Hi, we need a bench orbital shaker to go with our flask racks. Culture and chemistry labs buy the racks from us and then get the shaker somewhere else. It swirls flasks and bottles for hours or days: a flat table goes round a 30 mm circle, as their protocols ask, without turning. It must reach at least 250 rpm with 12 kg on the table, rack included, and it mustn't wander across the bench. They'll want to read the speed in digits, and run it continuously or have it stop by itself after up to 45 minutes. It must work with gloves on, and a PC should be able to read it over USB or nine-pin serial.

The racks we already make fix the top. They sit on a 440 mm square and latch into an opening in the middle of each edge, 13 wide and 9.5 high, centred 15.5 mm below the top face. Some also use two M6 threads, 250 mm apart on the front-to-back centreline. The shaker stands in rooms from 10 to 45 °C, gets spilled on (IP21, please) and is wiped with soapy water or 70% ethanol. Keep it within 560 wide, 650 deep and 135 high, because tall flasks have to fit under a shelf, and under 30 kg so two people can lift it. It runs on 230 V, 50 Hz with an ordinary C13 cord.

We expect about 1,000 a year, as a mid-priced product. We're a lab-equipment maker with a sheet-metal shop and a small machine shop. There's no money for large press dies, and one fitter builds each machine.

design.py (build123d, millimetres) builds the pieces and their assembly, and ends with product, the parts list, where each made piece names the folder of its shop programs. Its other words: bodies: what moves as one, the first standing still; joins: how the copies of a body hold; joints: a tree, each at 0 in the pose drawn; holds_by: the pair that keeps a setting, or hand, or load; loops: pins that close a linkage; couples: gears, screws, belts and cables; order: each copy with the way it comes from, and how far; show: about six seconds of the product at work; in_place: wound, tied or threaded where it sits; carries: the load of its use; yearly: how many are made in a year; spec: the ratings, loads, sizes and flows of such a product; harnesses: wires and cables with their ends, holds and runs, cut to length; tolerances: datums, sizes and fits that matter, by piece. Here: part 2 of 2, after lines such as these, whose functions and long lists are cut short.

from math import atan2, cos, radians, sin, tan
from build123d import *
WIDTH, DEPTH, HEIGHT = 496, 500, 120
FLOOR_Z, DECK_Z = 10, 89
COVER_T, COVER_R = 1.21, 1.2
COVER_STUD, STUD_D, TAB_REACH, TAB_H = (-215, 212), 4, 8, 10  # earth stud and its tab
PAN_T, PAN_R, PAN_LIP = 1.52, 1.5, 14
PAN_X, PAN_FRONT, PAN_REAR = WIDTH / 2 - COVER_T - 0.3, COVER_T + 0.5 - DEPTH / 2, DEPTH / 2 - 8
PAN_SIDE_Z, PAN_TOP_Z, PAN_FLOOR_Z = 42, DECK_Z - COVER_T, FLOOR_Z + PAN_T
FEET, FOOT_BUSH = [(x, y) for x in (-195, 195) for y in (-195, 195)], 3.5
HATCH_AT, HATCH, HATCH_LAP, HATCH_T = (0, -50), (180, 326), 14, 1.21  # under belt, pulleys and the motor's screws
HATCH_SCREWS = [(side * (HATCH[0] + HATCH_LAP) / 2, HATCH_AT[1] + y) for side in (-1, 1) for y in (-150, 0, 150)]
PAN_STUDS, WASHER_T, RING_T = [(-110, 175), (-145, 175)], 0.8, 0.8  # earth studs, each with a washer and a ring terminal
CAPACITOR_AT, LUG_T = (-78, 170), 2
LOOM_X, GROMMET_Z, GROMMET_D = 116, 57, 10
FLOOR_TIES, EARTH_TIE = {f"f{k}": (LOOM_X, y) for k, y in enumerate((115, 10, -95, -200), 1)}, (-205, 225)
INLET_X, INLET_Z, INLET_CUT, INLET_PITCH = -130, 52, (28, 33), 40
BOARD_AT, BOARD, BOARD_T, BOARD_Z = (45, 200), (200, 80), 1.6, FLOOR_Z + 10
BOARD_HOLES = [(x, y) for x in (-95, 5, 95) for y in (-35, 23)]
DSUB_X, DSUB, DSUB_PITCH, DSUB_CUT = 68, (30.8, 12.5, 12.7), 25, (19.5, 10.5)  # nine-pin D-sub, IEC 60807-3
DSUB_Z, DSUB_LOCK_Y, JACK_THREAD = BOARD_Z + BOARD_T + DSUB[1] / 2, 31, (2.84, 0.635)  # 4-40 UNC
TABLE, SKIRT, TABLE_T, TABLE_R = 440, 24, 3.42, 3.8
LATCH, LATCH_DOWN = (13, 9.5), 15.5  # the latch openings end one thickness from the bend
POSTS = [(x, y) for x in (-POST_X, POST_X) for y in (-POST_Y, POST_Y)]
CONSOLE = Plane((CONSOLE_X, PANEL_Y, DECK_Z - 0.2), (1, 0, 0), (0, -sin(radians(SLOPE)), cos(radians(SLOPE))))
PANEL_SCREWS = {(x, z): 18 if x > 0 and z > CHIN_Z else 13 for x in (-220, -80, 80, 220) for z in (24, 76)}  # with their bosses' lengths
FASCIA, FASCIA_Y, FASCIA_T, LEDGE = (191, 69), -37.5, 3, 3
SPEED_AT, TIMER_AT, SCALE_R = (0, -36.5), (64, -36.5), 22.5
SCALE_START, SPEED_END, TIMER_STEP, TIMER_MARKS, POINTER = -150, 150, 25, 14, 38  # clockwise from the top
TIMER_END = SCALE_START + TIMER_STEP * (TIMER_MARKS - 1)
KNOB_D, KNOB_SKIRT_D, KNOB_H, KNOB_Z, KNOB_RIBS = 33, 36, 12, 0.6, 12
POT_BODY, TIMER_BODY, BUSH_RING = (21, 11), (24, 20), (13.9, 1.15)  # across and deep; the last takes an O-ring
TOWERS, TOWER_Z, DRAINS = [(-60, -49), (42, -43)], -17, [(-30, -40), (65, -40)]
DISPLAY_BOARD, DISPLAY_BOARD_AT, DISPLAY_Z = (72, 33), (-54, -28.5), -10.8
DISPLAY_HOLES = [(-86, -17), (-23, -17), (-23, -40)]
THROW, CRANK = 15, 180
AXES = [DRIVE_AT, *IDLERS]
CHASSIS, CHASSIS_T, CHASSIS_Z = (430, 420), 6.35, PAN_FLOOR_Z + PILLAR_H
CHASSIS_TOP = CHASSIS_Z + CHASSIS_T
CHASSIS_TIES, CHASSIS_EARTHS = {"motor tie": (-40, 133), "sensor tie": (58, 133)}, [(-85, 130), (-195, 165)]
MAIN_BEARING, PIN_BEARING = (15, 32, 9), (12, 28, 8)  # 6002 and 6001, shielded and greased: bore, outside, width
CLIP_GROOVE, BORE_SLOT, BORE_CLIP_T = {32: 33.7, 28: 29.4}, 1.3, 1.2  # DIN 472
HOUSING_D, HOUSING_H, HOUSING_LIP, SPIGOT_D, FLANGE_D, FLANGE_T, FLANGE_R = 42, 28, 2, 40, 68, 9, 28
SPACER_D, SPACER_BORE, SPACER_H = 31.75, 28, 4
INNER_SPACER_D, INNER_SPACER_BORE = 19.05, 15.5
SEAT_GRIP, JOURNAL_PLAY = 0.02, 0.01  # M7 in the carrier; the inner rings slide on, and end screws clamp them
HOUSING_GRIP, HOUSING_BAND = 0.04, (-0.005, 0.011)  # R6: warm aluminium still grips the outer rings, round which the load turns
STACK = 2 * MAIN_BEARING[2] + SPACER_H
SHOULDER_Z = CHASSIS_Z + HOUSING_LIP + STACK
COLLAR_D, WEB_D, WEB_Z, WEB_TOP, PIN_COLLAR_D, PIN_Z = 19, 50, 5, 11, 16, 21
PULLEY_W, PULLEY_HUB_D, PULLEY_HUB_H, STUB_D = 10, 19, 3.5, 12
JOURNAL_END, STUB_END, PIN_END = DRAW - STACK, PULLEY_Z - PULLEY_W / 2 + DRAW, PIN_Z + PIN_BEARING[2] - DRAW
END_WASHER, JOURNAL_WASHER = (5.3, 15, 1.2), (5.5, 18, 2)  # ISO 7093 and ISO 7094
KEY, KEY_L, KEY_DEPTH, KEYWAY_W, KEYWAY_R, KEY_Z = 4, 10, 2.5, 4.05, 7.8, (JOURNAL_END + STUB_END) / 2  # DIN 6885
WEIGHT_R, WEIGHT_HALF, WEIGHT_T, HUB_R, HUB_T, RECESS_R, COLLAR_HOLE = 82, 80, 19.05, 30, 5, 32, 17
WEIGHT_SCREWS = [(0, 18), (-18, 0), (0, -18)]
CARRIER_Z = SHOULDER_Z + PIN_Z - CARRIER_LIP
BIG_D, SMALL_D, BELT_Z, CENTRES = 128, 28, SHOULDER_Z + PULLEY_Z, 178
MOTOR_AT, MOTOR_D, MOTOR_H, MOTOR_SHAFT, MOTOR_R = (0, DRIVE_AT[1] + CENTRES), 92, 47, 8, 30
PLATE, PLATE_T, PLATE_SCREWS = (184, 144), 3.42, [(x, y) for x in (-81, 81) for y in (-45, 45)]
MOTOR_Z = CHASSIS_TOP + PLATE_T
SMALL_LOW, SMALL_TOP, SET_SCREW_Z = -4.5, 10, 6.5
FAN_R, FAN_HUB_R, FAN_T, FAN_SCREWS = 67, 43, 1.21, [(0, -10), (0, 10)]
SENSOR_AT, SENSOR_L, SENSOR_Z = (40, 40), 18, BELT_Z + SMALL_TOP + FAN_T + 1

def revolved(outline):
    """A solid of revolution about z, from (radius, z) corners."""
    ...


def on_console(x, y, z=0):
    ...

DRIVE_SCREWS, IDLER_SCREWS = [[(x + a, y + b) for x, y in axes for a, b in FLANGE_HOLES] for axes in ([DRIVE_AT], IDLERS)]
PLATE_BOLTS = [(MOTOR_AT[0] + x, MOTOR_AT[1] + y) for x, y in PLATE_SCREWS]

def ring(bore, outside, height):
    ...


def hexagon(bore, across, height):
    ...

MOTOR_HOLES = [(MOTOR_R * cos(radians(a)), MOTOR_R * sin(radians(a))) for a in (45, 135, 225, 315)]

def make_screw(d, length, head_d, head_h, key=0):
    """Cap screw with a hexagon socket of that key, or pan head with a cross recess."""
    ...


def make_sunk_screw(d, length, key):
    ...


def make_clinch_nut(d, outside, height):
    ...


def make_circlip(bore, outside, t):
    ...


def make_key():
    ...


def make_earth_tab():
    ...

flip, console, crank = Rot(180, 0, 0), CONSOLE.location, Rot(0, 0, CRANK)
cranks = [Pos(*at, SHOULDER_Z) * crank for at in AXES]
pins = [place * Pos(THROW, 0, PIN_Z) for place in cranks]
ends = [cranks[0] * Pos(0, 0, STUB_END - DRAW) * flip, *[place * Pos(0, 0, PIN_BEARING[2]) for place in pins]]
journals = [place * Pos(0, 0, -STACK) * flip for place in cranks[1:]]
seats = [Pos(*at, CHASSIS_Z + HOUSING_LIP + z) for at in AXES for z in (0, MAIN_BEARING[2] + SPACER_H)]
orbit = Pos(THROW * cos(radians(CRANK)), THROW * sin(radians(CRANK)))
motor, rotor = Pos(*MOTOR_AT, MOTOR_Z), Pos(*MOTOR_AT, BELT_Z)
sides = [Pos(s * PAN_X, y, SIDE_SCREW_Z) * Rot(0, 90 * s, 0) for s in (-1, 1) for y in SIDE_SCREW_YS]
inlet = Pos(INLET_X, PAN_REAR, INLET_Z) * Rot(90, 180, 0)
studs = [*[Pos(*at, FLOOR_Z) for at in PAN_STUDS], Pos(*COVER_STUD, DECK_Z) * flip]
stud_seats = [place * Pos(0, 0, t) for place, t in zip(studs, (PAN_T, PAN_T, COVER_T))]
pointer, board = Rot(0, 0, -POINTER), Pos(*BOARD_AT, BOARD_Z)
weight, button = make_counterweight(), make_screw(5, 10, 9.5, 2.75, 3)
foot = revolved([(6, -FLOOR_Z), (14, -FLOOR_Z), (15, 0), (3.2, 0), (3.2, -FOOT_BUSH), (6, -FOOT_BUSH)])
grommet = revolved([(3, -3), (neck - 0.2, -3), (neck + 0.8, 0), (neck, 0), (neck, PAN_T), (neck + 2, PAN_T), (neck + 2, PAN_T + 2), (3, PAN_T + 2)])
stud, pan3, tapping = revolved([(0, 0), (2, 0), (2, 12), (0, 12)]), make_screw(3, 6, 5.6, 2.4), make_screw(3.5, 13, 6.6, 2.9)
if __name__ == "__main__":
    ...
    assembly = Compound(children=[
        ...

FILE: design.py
        *[place * ring(20.6, *MAIN_BEARING[1:]) for place in seats],  # Main outer ring
        *[place * ring(PIN_BEARING[0], 17.1, PIN_BEARING[2]) for place in pins],  # Pin inner ring
        *[place * ring(17.3, *PIN_BEARING[1:]) for place in pins],  # Pin outer ring
        *[Pos(*at, SHOULDER_Z) * make_circlip(27.3, CLIP_GROOVE[32], BORE_CLIP_T) for at in AXES],  # Housing circlip
        *[place * flip * make_circlip(23.6, CLIP_GROOVE[28], BORE_CLIP_T) for place in pins],  # Carrier circlip
        *[place * ring(*END_WASHER) for place in ends],  # End washer
        *[place * ring(*JOURNAL_WASHER) for place in journals],  # Journal washer
        *[place * Pos(0, 0, END_WASHER[2]) * button for place in ends],  # End screw
        *[place * Pos(0, 0, JOURNAL_WASHER[2]) * button for place in journals],  # Journal screw
        cranks[0] * Pos(STUB_D / 2 - KEY_DEPTH, 0, KEY_Z) * make_key(),  # Key-1
        *[Pos(*at, FLOOR_Z) * foot for at in FEET],  # Foot
        *[Pos(*at, FLOOR_Z - FOOT_BUSH) * flip * make_screw(6, 12, 10.5, 3.3, 4) for at in FEET],  # Foot screw
        *[Pos(*at, FLOOR_Z - HATCH_T) * flip * make_screw(4, 6, 8, 3.1) for at in HATCH_SCREWS],  # Hatch screw
        *[Pos(*at, PAN_FLOOR_Z) * make_clinch_nut(4, 7.9, 2) for at in HATCH_SCREWS],  # Hatch nut
        Pos(LOOM_X, PAN_FRONT, GROMMET_Z) * Rot(-90, 0, 0) * grommet,  # Grommet-1
        *[place * Pos(0, 0, WIDTH / 2 - PAN_X) * make_screw(6, 10, 12, 4.6) for place in sides],  # Side screw
        *[place * Pos(0, 0, -PAN_T) * flip * make_clinch_nut(6, 11, 4) for place in sides],  # Side nut
        *[orbit * Pos(*at, HEIGHT) * make_sunk_screw(4, 12, 2.5) for at in POSTS],  # Table screw
        *[orbit * Pos(*at, CARRIER_Z) * flip * make_sunk_screw(5, 25, 3) for at in POSTS],  # Post screw
        *[place * Pos(*at, WEB_TOP + HUB_T) * make_sunk_screw(5, 10, 3) for place in cranks for at in WEIGHT_SCREWS],  # Weight screw
        *[Pos(*at, CHASSIS_TOP) * make_screw(6, 14, 10, 6, 5) for at in FEET],  # Chassis screw
        *[Pos(*at, CHASSIS_Z) * flip * make_sunk_screw(5, 16, 3) for at in DRIVE_SCREWS],  # Flange screw
        *[Pos(*at, CHASSIS_Z) * flip * ring(5.3, 10, 1) for at in IDLER_SCREWS],  # Idler washer
        *[Pos(*at, CHASSIS_Z - 1) * flip * make_screw(5, 16, 8.5, 5, 4) for at in IDLER_SCREWS],  # Idler screw
        *[Pos(*at, MOTOR_Z) * make_clinch_nut(6, 11, 4) for at in PLATE_BOLTS],  # Plate nut
        *[Pos(*at, CHASSIS_Z) * flip * ring(6.4, 12, 1.6) for at in PLATE_BOLTS],  # Plate washer
        *[Pos(*at, CHASSIS_Z - 1.6) * flip * make_screw(6, 16, 10, 6, 5) for at in PLATE_BOLTS],  # Plate screw
        *[motor * Pos(*at, -PLATE_T) * flip * make_sunk_screw(4, 10, 2.5) for at in MOTOR_HOLES],  # Motor screw
        rotor * Pos(MOTOR_SHAFT / 2 + 7.5, 0, SET_SCREW_Z) * Rot(0, 90, 0) * revolved([(0, 0), (2, 0), (2, -7.5), (1.5, -8), (0, -8)]),  # Set screw-1
        *[rotor * Pos(*at, SMALL_TOP + FAN_T) * make_screw(3, 5, 5.7, 1.65, 2) for at in FAN_SCREWS],  # Fan screw
        *[Pos(*at, CHASSIS_TOP + WASHER_T + RING_T) * make_screw(4, 8, 8, 3.1) for at in CHASSIS_EARTHS],  # Lug screw
        *[Pos(x, PAN_FRONT + PAN_T, z) * Rot(-90, 0, 0) * tapping for x, z in PANEL_SCREWS],  # Panel screw
        *[console * Pos(*at, TOWER_Z - 2) * flip * make_screw(2.9, 13, 5.5, 2.4) for at in TOWERS],  # Tray screw
        *[console * Pos(*at, DISPLAY_Z - BOARD_T) * flip * make_screw(2.9, 9.5, 5.5, 2.4) for at in DISPLAY_HOLES],  # Display screw
        *[board * Pos(*at, FLOOR_Z - BOARD_Z) * ring(3, 4.2, BOARD_Z - FLOOR_Z) for at in BOARD_HOLES],  # Standoff
        *[board * Pos(*at, BOARD_T) * pan3 for at in BOARD_HOLES],  # Board screw
        *[inlet * Pos(s * INLET_PITCH / 2, 0, 3) * make_sunk_screw(3, 8, 2) for s in (-1, 1)],  # Inlet screw
        *[inlet * Pos(s * INLET_PITCH / 2, 0, -PAN_T) * flip * make_clinch_nut(3, 6.3, 1.5) for s in (-1, 1)],  # Inlet nut
        Pos(*CAPACITOR_AT, FLOOR_Z) * stud,  # Capacitor stud-1
        Pos(*CAPACITOR_AT, PAN_FLOOR_Z + LUG_T) * hexagon(4, 7, 5),  # Capacitor nut-1
        *[place * stud for place in studs],  # Earth stud
        *[place * ring(4.3, 8, WASHER_T) for place in (*stud_seats, *[Pos(*at, CHASSIS_TOP) for at in CHASSIS_EARTHS])],  # Earth washer
        stud_seats[2] * Pos(0, 0, WASHER_T) * make_earth_tab(),  # Earth tab-1
        *[place * Pos(0, 0, WASHER_T + RING_T) * hexagon(4, 7, 5) for place in stud_seats],  # Earth nut
    ])


def each(name, *numbers):
    return [f"{name}-{k}" for k in numbers]


def every(name, count):
    return each(name, *range(1, count + 1))


def put(copies, way=(0, 0, 1), travel=100, **more):
    return {"put": [copies] if isinstance(copies, str) else copies, "from": way, "travel": travel, **more}


def made(folder, material, finish):
    return {"folder": folder, "material": material, "finish": finish}


def unit(name, finish, material, grams, **more):
    return {"bought": name, "finish": finish, "material": material, "grams": grams, **more}


def thread(male, d, pitch, start, end, at=(0, 0)):
    return {"male": male, "d": d, "pitch": pitch, "from": [*at, start], "to": [*at, end]}


BLUE, UP, DOWN, OUT = "#5580bd", (0, 0, 1), (0, 0, -1), tuple(CONSOLE.z_dir)
IN = tuple(-CONSOLE.z_dir)
MOTOR = "capacitor motor 230 V 70 W in, 19 W out, 1400 rpm, with thermal cut-out"
SPEED_POT = "potentiometer 10k linear, 300 degrees, 6 mm flatted shaft"
TIMER = "potentiometer 10k linear with rotary on-off switch 30 V 1 A, 325 degrees, 6 mm flatted shaft"
DISPLAY = "LED display module, seven-segment, 14 mm, green, 0.4 W"
MAIN_C3 = "BEARING 6002-2Z/C3"  # the tight seat takes up its extra play
PATCH = "with locking patch"  # DIN 267-28, on the threads that shake
CRANKS = ["Drive eccentric-1", *every("Idler eccentric", 2)]
PINS = [(x + THROW * cos(radians(CRANK)), y + THROW * sin(radians(CRANK)), SHOULDER_Z + PIN_Z + 4) for x, y in AXES]


def on_crank(k):
    return [CRANKS[k - 1], *each("Main inner ring", 2 * k - 1, 2 * k), f"Inner spacer-{k}", f"Pin inner ring-{k}", f"End washer-{k + 1}", f"End screw-{k + 1}",
            f"Counterweight-{k}", *each("Weight screw", 3 * k - 2, 3 * k - 1, 3 * k)]


def bearing(kind, k):
    return [f"{kind} inner ring-{k}", f"{kind} outer ring-{k}"]


def tie(on, at, z, way):
    return {"tie": on, "at": [*at, z + 3], "along": [*way, 0]}


def plug(board, ref, **more):
    return {"board": f"{board} board-1", "ref": ref, **more}


def terminal(on, by, at, out, **more):
    return {"on": on, "by": by, "at": at, "out": out, **more}


def knob_act(act, joint, start, stop, by, curve):
    k, at = (1, SPEED_AT) if joint == "speed" else (2, TIMER_AT)
    return {"act": act, "joint": joint, "from": start, "to": stop, "grip": f"Knob-{k}", "at": on_console(at[0] + KNOB_D / 2, at[1], KNOB_H / 2),
            "hold": "Base pan-1", "by": by, "curve": curve, "source": "estimated from usual values"}


OFF, ON, TOP_SPEED, LONGEST = SCALE_START - POINTER, SCALE_START + TIMER_STEP - POINTER, SPEED_END - POINTER, TIMER_END - POINTER
ORBIT = 360 * BIG_D / SMALL_D  # degrees of the motor
GREASE, CAM = ["grease and wiper of the bought potentiometer"], ["switch cam, grease and wiper of the bought potentiometer"]
INLET_BACK, TIMER_BACK, EARTH = PAN_REAR - 24, -FASCIA_T - TIMER_BODY[1], "0.75 mm2 green-yellow"
CONSOLE_WIRES = {"+5V": "red", "GND": "black", "DIN": "green", "LOAD": "yellow", "CLK": "white", "SPEED": "grey", "TIME": "violet", "RUN": "orange"}
TIMER_NETS = ("GND", "TIME", "+5V", "+5V", "RUN")  # the track with its wiper, then the switch
LANDED = "Chassis screw-4"

# Mains stays at the rear and in the earthed motor, sleeved; the console has 5 V only, and its switch feeds the coil of the motor's relay.
# The looms of motor and sensor are tied to the chassis while its underside is free; the console's lies on the pan, under the chassis.
HARNESSES = [
    {"name": "Mains", "after": "Inlet screw-2",
     "ends": {"inlet": terminal("Mains inlet-1", "spade 4.8", (INLET_X, INLET_BACK, INLET_Z - 6), (0, -1, 0), row=(-1, 0, 0), pitch=14), "board": plug("Main", "J1")},
     "runs": [{"via": ["inlet", 130, [-100, 190, 60], "board"], "cover": "sleeve"}],
     "wires": [["L", "inlet.1", "board.1", "0.5 mm2 brown", 0.4], ["N", "inlet.2", "board.3", "0.5 mm2 blue", 0.4]]},
    {"name": "Motor", "after": "Earth washer-4",
     "ends": {"motor": terminal("Motor-1", "lead", (MOTOR_AT[0], MOTOR_AT[1] + MOTOR_D / 2, MOTOR_Z + 14), (0, 1, 0)),
              "earth": terminal("Lug screw-1", "ring M4", (*CHASSIS_EARTHS[0], CHASSIS_TOP + WASHER_T), (1, 0, 0), row=UP, after="Lug screw-1"),
              "drive": plug("Main", "J2", after=LANDED)},
     "holds": {"tie": tie("Chassis-1", CHASSIS_TIES["motor tie"], CHASSIS_TOP, (0, 1))},
     "runs": [{"via": ["motor", 80, "tie", 64, "drive"], "cover": "sleeve"}, ["tie", 46, "earth"]],
     "wires": [["MOTOR", "drive.1", "motor.1", "0.5 mm2 black", 0.35], ["AUX", "drive.3", "motor.2", "0.5 mm2 brown", 0.2],
               ["N", "drive.5", "motor.3", "0.5 mm2 blue", 0.35], ["PE", "earth.1", "motor.4", EARTH]]},
    {"name": "Capacitor", "after": "Capacitor nut-1",
     "ends": {"capacitor": terminal("Capacitor-1", "lead", (CAPACITOR_AT[0] + 19, CAPACITOR_AT[1] + 14, PAN_FLOOR_Z + 23), (1, 0, 0)), "run": plug("Main", "J3")},
     "runs": [{"via": ["capacitor", 45, "run"], "cover": "sleeve"}],
     "wires": [["MOTOR", "run.1", "capacitor.1", "0.5 mm2 black", 0.2], ["AUX", "run.3", "capacitor.2", "0.5 mm2 brown", 0.2]]},
    {"name": "Sensor", "after": "Earth washer-4",
     "ends": {"sensor": terminal("Speed sensor-1", "lead", (MOTOR_AT[0] + SENSOR_AT[0], MOTOR_AT[1] + SENSOR_AT[1], SENSOR_Z + SENSOR_L), UP),
              "board": plug("Main", "J7", after=LANDED)},
     "holds": {"tie": tie("Chassis-1", CHASSIS_TIES["sensor tie"], CHASSIS_TOP, (0, 1))},
     "runs": [{"via": ["sensor", 88, "tie", 48, "board"], "cover": "grey sleeve"}],
     "wires": [[net, f"board.{k}", f"sensor.{k}", f"AWG26 {colour}", 0.01] for k, (net, colour) in enumerate((("+5V", "brown"), ("PULSE", "black"), ("GND", "blue")), 1)]},
    {"name": "Console", "after": "Board screw-6",  # it hangs in a drip loop between the grommet and its plug
     "ends": {"main": plug("Main", "J6"), "display": plug("Display", "J1", after="@fascia", fitted_in_place=True)},
     "holds": {name: tie("Base pan-1", at, PAN_FLOOR_Z, (0, -1)) for name, at in FLOOR_TIES.items()},
     "runs": [{"via": ["main", 86, [LOOM_X, 153, 30], "f1", 106, "f2", 106, "f3", 106, "f4", 150, [LOOM_X, -228, 38], [LOOM_X, PAN_FRONT, GROMMET_Z], [95, -278, 40], "display"],
               "cover": "grey sleeve"}],
     "wires": [[net, f"main.{k}", f"display.{k}", f"AWG26 {colour}", 0.25 if k < 3 else 0.05] for k, (net, colour) in enumerate(CONSOLE_WIRES.items(), 1)]},
    {"name": "Speed", "after": "Bush nut-2",
     "ends": {"board": plug("Display", "J2"),
              "pot": terminal("Speed potentiometer-1", "solder", on_console(SPEED_AT[0], SPEED_AT[1] + POT_BODY[0] / 2, -8), tuple(CONSOLE.y_dir), row=(1, 0, 0), pitch=3)},
     "runs": [["board", 52, "pot"]],
     "wires": [[net, f"board.{k}", f"pot.{k}", f"AWG26 {CONSOLE_WIRES[net]}", 0.001] for k, net in enumerate(("GND", "SPEED", "+5V"), 1)]},
    {"name": "Timer", "after": "Bush nut-2",
     "ends": {"board": plug("Display", "J3"), "pot": terminal("Timer switch-1", "solder", on_console(*TIMER_AT, TIMER_BACK), IN, row=(1, 0, 0), pitch=4)},
     "runs": [["board", 132, on_console(10, -28, -36), "pot"]],
     "wires": [[net, f"board.{k}", f"pot.{k}", f"AWG26 {CONSOLE_WIRES[net]}", 0.05] for k, net in enumerate(TIMER_NETS, 1)]},
    {"name": "Earth", "after": "Earth washer-5",
     "ends": {"inlet": terminal("Mains inlet-1", "spade 4.8", (INLET_X, INLET_BACK, INLET_Z + 10), (0, -1, 0)),
              "pan": terminal("Earth stud-1", "ring M4", (*PAN_STUDS[0], PAN_FLOOR_Z + WASHER_T), (0, 1, 0), row=UP)},
     "runs": [["inlet", 80, "pan"]], "wires": [["PE", "inlet.1", "pan.1", EARTH]]},
    {"name": "Bonding", "after": "Earth washer-5",  # the cover's lead lets it rise about 75 and pulls off its tab, and is too short to reach a counterweight
     "ends": {"pan": terminal("Earth stud-2", "ring M4", (*PAN_STUDS[1], PAN_FLOOR_Z + WASHER_T), (0, 1, 0), row=UP),
              "chassis": terminal("Lug screw-2", "ring M4", (*CHASSIS_EARTHS[1], CHASSIS_TOP + WASHER_T), (1, 0, 0), row=UP, after="Lug screw-2"),
              "cover": terminal("Earth tab-1", "spade 6.3", (COVER_STUD[0] + TAB_REACH, COVER_STUD[1], DECK_Z - COVER_T - WASHER_T - TAB_H), DOWN)},
     "holds": {"tie": tie("Base pan-1", EARTH_TIE, PAN_FLOOR_Z, (-1, 0))},
     "runs": [["pan", 80, "chassis"], ["pan", 80, "tie", 140, [-236, 222, 24], [-236, 192, 34], [-222, 186, 48], [-210, 204, 44], "cover"]],
     "wires": [["PE", "pan.1", "chassis.1", EARTH], ["PE", "pan.1", "cover.1", EARTH]]},
]

product = {
    "name": "Digital orbital shaker, 30 mm orbit",
    "yearly": 1000,
    "pieces": {
        "Base pan": made("base_pan", "steel DC01", f"{BLUE} paint"),
        "Hatch": made("hatch", "galvanised steel DX51D", "zinc steel"),
        "Cover": made("cover", "steel DC01", f"{BLUE} paint"),
        "Front panel": made("front_panel", "ABS V0", f"{BLUE} plastic"),
        "Console tray": made("console_tray", "ABS V0", f"{BLUE} plastic"),
        "Fascia": made("fascia", "ABS V0", f"{BLUE} plastic"),
        "Fascia tape": made("fascia_tape", "foam", "black foam"),
        "Window": made("window", "PC", "clear"),
        "Knob": made("knob", "ABS", "#6490cc plastic"),
        "Table": made("table", "aluminium 5052-H32", "anodised aluminium"),
        "Table corner": made("table_corner", "ABS", "#d8d9dc plastic"),
        "Post": made("post", "aluminium 6061-T6", "aluminium"),
        "Drip collar": made("drip_collar", "rubber EPDM", "black rubber"),
        "Carrier": made("carrier", "mild steel S235", "zinc steel"),  # it grows with heat as the chassis does
        "Pillar": made("pillar", "free-cutting steel 11SMnPb30", "zinc steel"),
        "Chassis": made("chassis", "mild steel S235", "zinc steel"),
        "Bearing housing": made("bearing_housing", "aluminium 6061-T6", "aluminium"),
        "Bearing spacer": made("bearing_spacer", "aluminium 6061-T6", "aluminium"),
        "Inner spacer": made("inner_spacer", "aluminium 6061-T6", "aluminium"),
        "Drive eccentric": made("drive_eccentric", "steel C45", "blackened steel"),
        "Idler eccentric": made("idler_eccentric", "steel C45", "blackened steel"),
        "Counterweight": made("counterweight", "mild steel S235", "zinc steel"),
        "Large pulley": made("large_pulley", "aluminium 6061-T6", "aluminium"),
        "Motor pulley": made("motor_pulley", "free-cutting steel 11SMnPb30", "blackened steel"),
        "Fan wheel": made("fan_wheel", "steel DC01", "zinc steel"),
        "Motor plate": made("motor_plate", "aluminium 5052-H32", "aluminium"),
        "Main board": made("main_board", "FR4", "green"),
        "Display board": made("display_board", "FR4", "green"),
        "Motor": unit(MOTOR, "black paint", "steel", 1700, threads=[thread(False, 4, 0.7, 0, 8, at) for at in MOTOR_HOLES]),
        "Motor shaft": unit(MOTOR, "steel", "steel", 16),
        "Belt": unit("V-belt Y 615, 6 x 4", "black rubber", "rubber", 14),
        "Speed sensor": unit("Hall gear-tooth sensor M8x1, 5 V 0.05 W, with cable", "nickel", "brass", 9, threads=[thread(True, 8, 1, 0, SENSOR_L)]),
        "Capacitor": unit("motor run capacitor 2 uF 450 V, with lug and leads", "black plastic", "PBT", 22),
        "Mains inlet": unit("mains inlet IEC 60320 C14 250 V 10 A with two fuses T2A 5x20", "black plastic", "PA6", 22),
        "Serial socket": unit("D-sub socket, 9 pins, right-angle, with board locks and 4-40 inserts", "nickel", "PBT", 9,
                              threads=[thread(False, *JACK_THREAD, 0, -6, (s * DSUB_PITCH / 2, 0)) for s in (-1, 1)]),
        "USB socket": unit("USB socket, type B, right-angle, for soldering through the board", "nickel", "PBT", 3.5),
        "Jack post": unit("D-sub jack post 4-40 UNC, 4.75 hexagon", "nickel", "brass", 0.8, threads=[thread(True, *JACK_THREAD, 0, -6)]),
        "Speed potentiometer": unit(SPEED_POT, "black plastic", "PBT", 10, threads=[thread(True, 10, 0.75, 0, 5.8)]),
        "Speed shaft": unit(SPEED_POT, "black plastic", "PA6", 1),
        "Timer switch": unit(TIMER, "black plastic", "PBT", 18, threads=[thread(True, 10, 0.75, 0, 5.8)]),
        "Timer shaft": unit(TIMER, "black plastic", "PA6", 1),
        "Bush nut": unit("serrated panel nut M10x0.75, 14 x 2", "nickel", "brass", 2, threads=[thread(False, 10, 0.75, 0, 2)]),
        "Knob clip": unit("barbed knob spring clip for a 6 mm flatted shaft", "blackened steel", "spring steel", 0.3, flexible=True),
        "Display": unit(DISPLAY, "#12332b plastic", "epoxy", 8),
        "LED digits": unit(DISPLAY, "#62e83c plastic", "epoxy", 0.1),
        "Main inner ring": unit(MAIN_C3, "steel", "steel", 10),
        "Main outer ring": unit(MAIN_C3, "steel", "steel", 22),
        "Key": unit("parallel key DIN 6885 A 4x4x10", "steel", "steel", 1),
        # A foot's steel bush is drawn as one piece with its rubber
        "Foot": unit("rubber foot 30x10 with steel bush for M6", "black rubber", "rubber", 11),
        "Grommet": unit("rubber grommet, 10 hole, 6 bore", "black rubber", "rubber", 0.5),
        "Bush ring": {"bought": "ORING 10x1.5", "material": "rubber EPDM"},
        "End washer": unit("large washer ISO 7093, 5.3 x 15 x 1.2, 300 HV", "zinc steel", "steel", 1.5),
        "Journal washer": unit("extra large washer ISO 7094, 5.5 x 18 x 2", "zinc steel", "steel", 3.6),
        "Earth tab": unit("angled tab 6.3 x 0.8 with a 4.3 eye", "nickel", "brass", 0.8),
        "Side screw": {"bought": f"ISO7045 M6x10 {PATCH}", "finish": "stainless steel"},
        "Table screw": {"bought": f"ISO10642 M4x12 {PATCH}", "finish": "stainless steel"},
        "Earth washer": unit("serrated washer DIN 6798 A4.3", "zinc steel", "steel", 0.3),
        **{f"{name} circlip": unit(f"circlip DIN {size}", "blackened steel", "spring steel", grams, flexible=True) for name, size, grams in (
            ("Housing", "472 32x1.2", 2.5), ("Carrier", "472 28x1.2", 2))},
        **{name: {"bought": f"{size} {PATCH}"} for name, size in {
            "Post screw": "ISO10642 M5x25", "Weight screw": "ISO10642 M5x10", "Chassis screw": "ISO4762 M6x14", "Foot screw": "ISO7380 M6x12",
            "Flange screw": "ISO10642 M5x16", "Idler screw": "ISO4762 M5x16", "End screw": "ISO7380 M5x10", "Journal screw": "ISO7380 M5x10",
            "Plate screw": "ISO4762 M6x16", "Motor screw": "ISO10642 M4x10", "Set screw": "ISO4026 M4x8", "Fan screw": "ISO7380 M3x5",
            "Hatch screw": "ISO7045 M4x6", "Lug screw": "ISO7045 M4x8", "Board screw": "ISO7045 M3x6", "Inlet screw": "ISO10642 M3x8"}.items()},
        **{name: {"bought": size} for name, size in {
            "Pin inner ring": "BEARING 6001", "Pin outer ring": "BEARING 6001",
            "Side nut": "CLINCH M6", "Plate nut": "CLINCH M6", "Hatch nut": "CLINCH M4", "Plate washer": "ISO7089 M6", "Idler washer": "ISO7089 M5",
            "Capacitor stud": "STUD M4x12", "Capacitor nut": "ISO10511 M4", "Sensor nut": "ISO4035 M8x1", "Panel screw": "TAPPING 3.5x13",
            "Tray screw": "TAPPING 2.9x13", "Display screw": "TAPPING 2.9x9.5", "Standoff": "STANDOFF M3x10", "Inlet nut": "CLINCH M3",
            "Earth stud": "STUD M4x12", "Earth nut": "ISO10511 M4"}.items()},
    },
    "bodies": {
        "frame": ["Base pan-1"],
        "drive": [*on_crank(1), "Large pulley-1", "Key-1", "End washer-1", "End screw-1"],
        "left idler": [*on_crank(2), "Journal washer-1", "Journal screw-1"],
        "right idler": [*on_crank(3), "Journal washer-2", "Journal screw-2"],
        "table": ["Table-1", "Carrier-1", *every("Pin outer ring", 3), *every("Carrier circlip", 3),
                  *[copy for name in ("Table corner", "Post", "Drip collar", "Post screw", "Table screw") for copy in every(name, 4)]],
        "rotor": ["Motor shaft-1", "Motor pulley-1", "Set screw-1", "Fan wheel-1", *every("Fan screw", 2)],
        "speed knob": ["Speed shaft-1", "Knob-1", "Knob clip-1"],
        "timer knob": ["Timer shaft-1", "Knob-2", "Knob clip-2"],
    },
    "joins": [
        # These nuts, standoffs and studs are clinched: the sheet flows into an undercut
        *[[copy, "Base pan-1", "press"] for name, count in (
            ("Side nut", 4), ("Hatch nut", 6), ("Inlet nut", 2), ("Standoff", 6), ("Earth stud", 2), ("Capacitor stud", 1)) for copy in every(name, count)],
        ["Earth stud-3", "Cover-1", "press"], *[[copy, "Motor plate-1", "press"] for copy in every("Plate nut", 4)],
        ["Grommet-1", "Base pan-1", "snap"], *[[f"Drip collar-{k}", f"Post-{k}", "press"] for k in (1, 2, 3, 4)],
        ["Fascia tape-1", "Fascia-1", "glue"], ["Fascia tape-1", "Front panel-1", "glue"], ["Serial socket-1", "Main board-1", "solder"], ["USB socket-1", "Main board-1", "solder"],
        *[[copy, "Table-1", "glue"] for copy in every("Table corner", 4)],
        ["Window-1", "Fascia-1", "glue"], ["Display-1", "Display board-1", "solder"],
        ["LED digits-1", "Display-1", "glue"],  # the segments are cast into the bought module's face
        ["Knob clip-1", "Knob-1", "press"], ["Knob clip-1", "Speed shaft-1", "clamp"],
        ["Knob clip-2", "Knob-2", "press"], ["Knob clip-2", "Timer shaft-1", "clamp"],
        *[join for k in (1, 2, 3) for join in (
            *[[copy, f"Bearing housing-{k}", "press"] for copy in each("Main outer ring", 2 * k - 1, 2 * k)],
            [f"Pin outer ring-{k}", "Carrier-1", "press"], [f"Carrier circlip-{k}", "Carrier-1", "snap"],
            [f"Housing circlip-{k}", f"Bearing housing-{k}", "snap"])],
    ],
    "joints": [
        {"name": "motor", "type": "hinge", "on": "frame", "moves": "rotor", "at": [*MOTOR_AT, MOTOR_Z + 10], "axis": UP},
        *[{"name": name, "type": "hinge", "on": "frame", "moves": name, "at": [*at, SHOULDER_Z - STACK / 2], "axis": UP}
          for name, at in zip(("drive", "left idler", "right idler"), AXES)],
        {"name": "crank pin", "type": "hinge", "on": "drive", "moves": "table", "at": PINS[0], "axis": UP},
        *[{"name": name, "type": "hinge", "on": "frame", "moves": f"{name} knob", "at": on_console(*at), "axis": IN, "range": [OFF, last], "holds_by": pair}
          for name, at, last, pair in (("speed", SPEED_AT, TOP_SPEED, ["Speed shaft-1", "Speed potentiometer-1"]),
                                       ("timer", TIMER_AT, LONGEST, ["Timer shaft-1", "Timer switch-1"]))],  # the controller times the run; the knob stays where it is set
    ],
    "loops": [{"between": ["table", name], "at": at, "axis": UP} for name, at in zip(("left idler", "right idler"), PINS[1:])],
    "couples": [{"follows": "drive", "drive": "motor", "between": ["Large pulley-1", "Motor pulley-1"], "belt": "Belt-1"}],
    "tolerances": {
        "Bearing housing": {"features": [{"at": [0, 0, HOUSING_LIP + STACK / 2], "size": HOUSING_BAND}]},
        # Spacers of one length leave the clamped bearings free of preload; cranks of one throw turn without binding
        **{name: {"datums": [[bore / 2 + 1, 0, 0]], "features": [{"at": [bore / 2 + 1, 0, SPACER_H], "place": 0.02}]}
           for name, bore in (("Bearing spacer", SPACER_BORE), ("Inner spacer", INNER_SPACER_BORE))},
        **{name: {"features": [{"at": [THROW + (PIN_BEARING[0] - JOURNAL_PLAY) / 2, 0, (PIN_Z + PIN_END) / 2], "position": 0.04}]}
           for name in ("Drive eccentric", "Idler eccentric")},
    },
    "order": [
        # The housings are warmed to 120 C, so that the lower bearing passes the upper one's seat without scoring it
        *[{"group": f"housing {k}", "steps": [
            put(f"Bearing housing-{k}"), put(bearing("Main", 2 * k - 1)), put([f"Bearing spacer-{k}", f"Inner spacer-{k}"]),
            put(bearing("Main", 2 * k)), put(f"Housing circlip-{k}")]}
          for k in (1, 2, 3)],
        {"group": "carrier", "steps": [
            put("Carrier-1"), *[put(bearing("Pin", k), DOWN) for k in (1, 2, 3)], put(every("Carrier circlip", 3), DOWN),
            put(every("Post", 4)), put(every("Post screw", 4), DOWN)]},
        {"group": "pulley", "steps": [put("Motor pulley-1"), put("Fan wheel-1"), put(every("Fan screw", 2))]},
        {"group": "motor", "steps": [
            put("Motor plate-1"), put(every("Plate nut", 4)), put(["Motor-1", "Motor shaft-1"]), put(every("Motor screw", 4), DOWN), put("@pulley", DOWN),
            put("Set screw-1", (1, 0, 0)), put("Speed sensor-1"), put("Sensor nut-1")]},
        {"group": "drive", "steps": [
            put("Chassis-1"), *[put(f"@housing {k}") for k in (1, 2, 3)], put(every("Flange screw", 3), DOWN),
            put(CRANKS), put(every("Journal washer", 2), DOWN), put(every("Journal screw", 2), DOWN),
            {"put": ["Key-1"], "path": [[-3, 0, 0], [0, 0, -30]]}, put("Large pulley-1", DOWN), put("End washer-1", DOWN), put("End screw-1", DOWN),
            # The endless belt is rolled over the pulleys with the motor slid in; the plate screws lock it once it is taut
            put("@motor"), {"put": ["Belt-1"], "in_place": "wound"}, put(every("Plate washer", 4), DOWN), put(every("Plate screw", 4), DOWN),
            put(every("Counterweight", 3)), put(every("Weight screw", 9)),
            put("Earth washer-4"), put("Lug screw-1"), put("@carrier"), put(each("End washer", 2, 3, 4)), put(each("End screw", 2, 3, 4)),
            # The idlers' screws are tightened in stages while the cranks are turned
            put(every("Idler washer", 6), DOWN), put(every("Idler screw", 6), DOWN)]},
        {"group": "board", "steps": [put("Main board-1"), put("Serial socket-1"), put("USB socket-1")]},
        {"group": "display", "steps": [put("Display board-1"), put(["Display-1", "LED digits-1"], OUT)]},
        {"group": "fascia", "steps": [
            put("Fascia-1"), put("Window-1", OUT), put("@display", IN), put(every("Display screw", 3), IN), put(every("Bush ring", 2), IN),
            put(["Speed potentiometer-1", "Speed shaft-1"], IN), put(["Timer switch-1", "Timer shaft-1"], IN), put(every("Bush nut", 2), OUT)]},
        *[{"group": f"knob {k}", "steps": [put(f"Knob-{k}"), put(f"Knob clip-{k}", IN)]} for k in (1, 2)],
        {"group": "cover", "steps": [put("Cover-1"), put("Earth stud-3"), put("Earth washer-3", DOWN), put("Earth tab-1", DOWN), put("Earth nut-3", DOWN)]},
        {"group": "table", "steps": [put("Table-1"), put(every("Table corner", 4), DOWN)]},
        put("Base pan-1"), put(every("Side nut", 2), (1, 0, 0), 20), put(each("Side nut", 3, 4), (-1, 0, 0), 20), put(every("Inlet nut", 2), (0, -1, 0), 20),
        put(every("Hatch nut", 6)), put([*every("Standoff", 6), *every("Earth stud", 2), "Capacitor stud-1"], DOWN), put("Grommet-1", (0, 1, 0), 20),
        put(every("Pillar", 4)), put(every("Foot", 4), DOWN), put(every("Foot screw", 4), DOWN),
        put("Front panel-1", (0, -1, 0)), {"put": every("Panel screw", 8), "path": [[0, 30, 0], [0, 0, 100]]},
        {"put": ["@board"], "path": [[0, -25, 0], [0, 0, 100]]}, put(every("Jack post", 2), (0, 1, 0)), put(every("Board screw", 6)),
        put("Capacitor-1"), put("Capacitor nut-1"), put("Mains inlet-1", (0, 1, 0)), put(every("Inlet screw", 2), (0, 1, 0)),
        put("@drive"), put(every("Chassis screw", 4)), put(each("Earth washer", 1, 2, 5)), put([*every("Earth nut", 2), "Lug screw-2"]),
        put("Hatch-1", DOWN), put(every("Hatch screw", 6), DOWN),
        put("Fascia tape-1", OUT), put("@fascia", OUT), put("Console tray-1", DOWN), put(every("Tray screw", 2), IN),
        put("@knob 1", OUT), put("@knob 2", OUT), put("@cover", travel=120), put(every("Side screw", 2), (-1, 0, 0)), put(each("Side screw", 3, 4), (1, 0, 0)),
        put(every("Drip collar", 4)), put("@table"), put(every("Table screw", 4)),
    ],
    "harnesses": HARNESSES,
    "carries": [{"on": ["Table-1"], "newtons": 150}],
    "spec": {
        "size": [505, 585, 120], "grams": 26000, "volts": 230, "watts": 74, "ip": 21, "rpm": 300, "meets": ["water", "ethanol"], "range_c": [5, 50],
        "mates": [["Table-1", "M6"]],
        "loads": [{"on": "Table-1", "newtons": 222, "way": (1, 0, 0), "at": (-THROW, 0, HEIGHT)}],  # 15 kg at 300 rpm
        "work": [{"drive": "motor", "by": "motor", "out": "drive", "travel": 360 * SMALL_D / BIG_D, "newtons": 400, "rated": 130}],  # N mm; the 400 is an estimate
        "acts": [
            {"act": "plug in the mains cord", "mate": "IEC 60320 C13 cord", "at": (INLET_X, PAN_REAR + 3, INLET_Z + 6), "hold": "Cover-1",
             "by": ["spring contacts of the cord's socket"], "curve": [[0, 0], [3, 10], [6, 30], [17, 25]], "source": "estimated from usual values"},
            {"act": "latch an attachment into the skirt's opening", "mate": "toggle latch of the attachment", "at": (-THROW, -TABLE / 2, HEIGHT - LATCH_DOWN),
             "hold": "Table-1", "by": ["spring hook of the attachment's latch"], "curve": [[0, 0], [15, 10], [28, 35], [35, 0]], "source": "estimated from usual values"},
            knob_act("turn the timer knob on and to a time", "timer", OFF, LONGEST, CAM, [[OFF, 20], [OFF + 12, 80], [ON, 15], [LONGEST - 2, 15], [LONGEST, 60]]),
            knob_act("turn the speed knob up", "speed", OFF, TOP_SPEED, GREASE, [[OFF, 20], [OFF + 5, 15], [TOP_SPEED - 2, 15], [TOP_SPEED, 60]]),
            knob_act("turn the speed knob down", "speed", TOP_SPEED, OFF, GREASE, [[TOP_SPEED, 20], [TOP_SPEED - 5, 15], [OFF + 2, 15], [OFF, 60]]),
            knob_act("turn the timer knob off", "timer", 0, OFF, CAM, [[0, 20], [-5, 15], [ON, 15], [ON - 12, 80], [ON - 18, 10], [OFF, 60]]),
            {"act": "nudge the table back to load it", "joint": "drive", "from": 0, "to": -45, "grip": "Table-1", "at": (-TABLE / 4, -TABLE / 2, HEIGHT - LATCH_DOWN),
             "hold": "Base pan-1", "by": ["grease in the bearings", "flexing of the belt"], "curve": [[0, 6], [-5, 4], [-45, 4]], "source": "estimated from usual values"}],
    },
    "show": [{"move": {"timer": 50}, "seconds": 0.6}, {"light": True, "seconds": 0.3}, {"move": {"speed": -60}, "seconds": 0.5},
             {"move": {"speed": 100}, "seconds": 0.7}, {"move": {"motor": 4 * ORBIT}, "seconds": 4, "steady": True}],
}
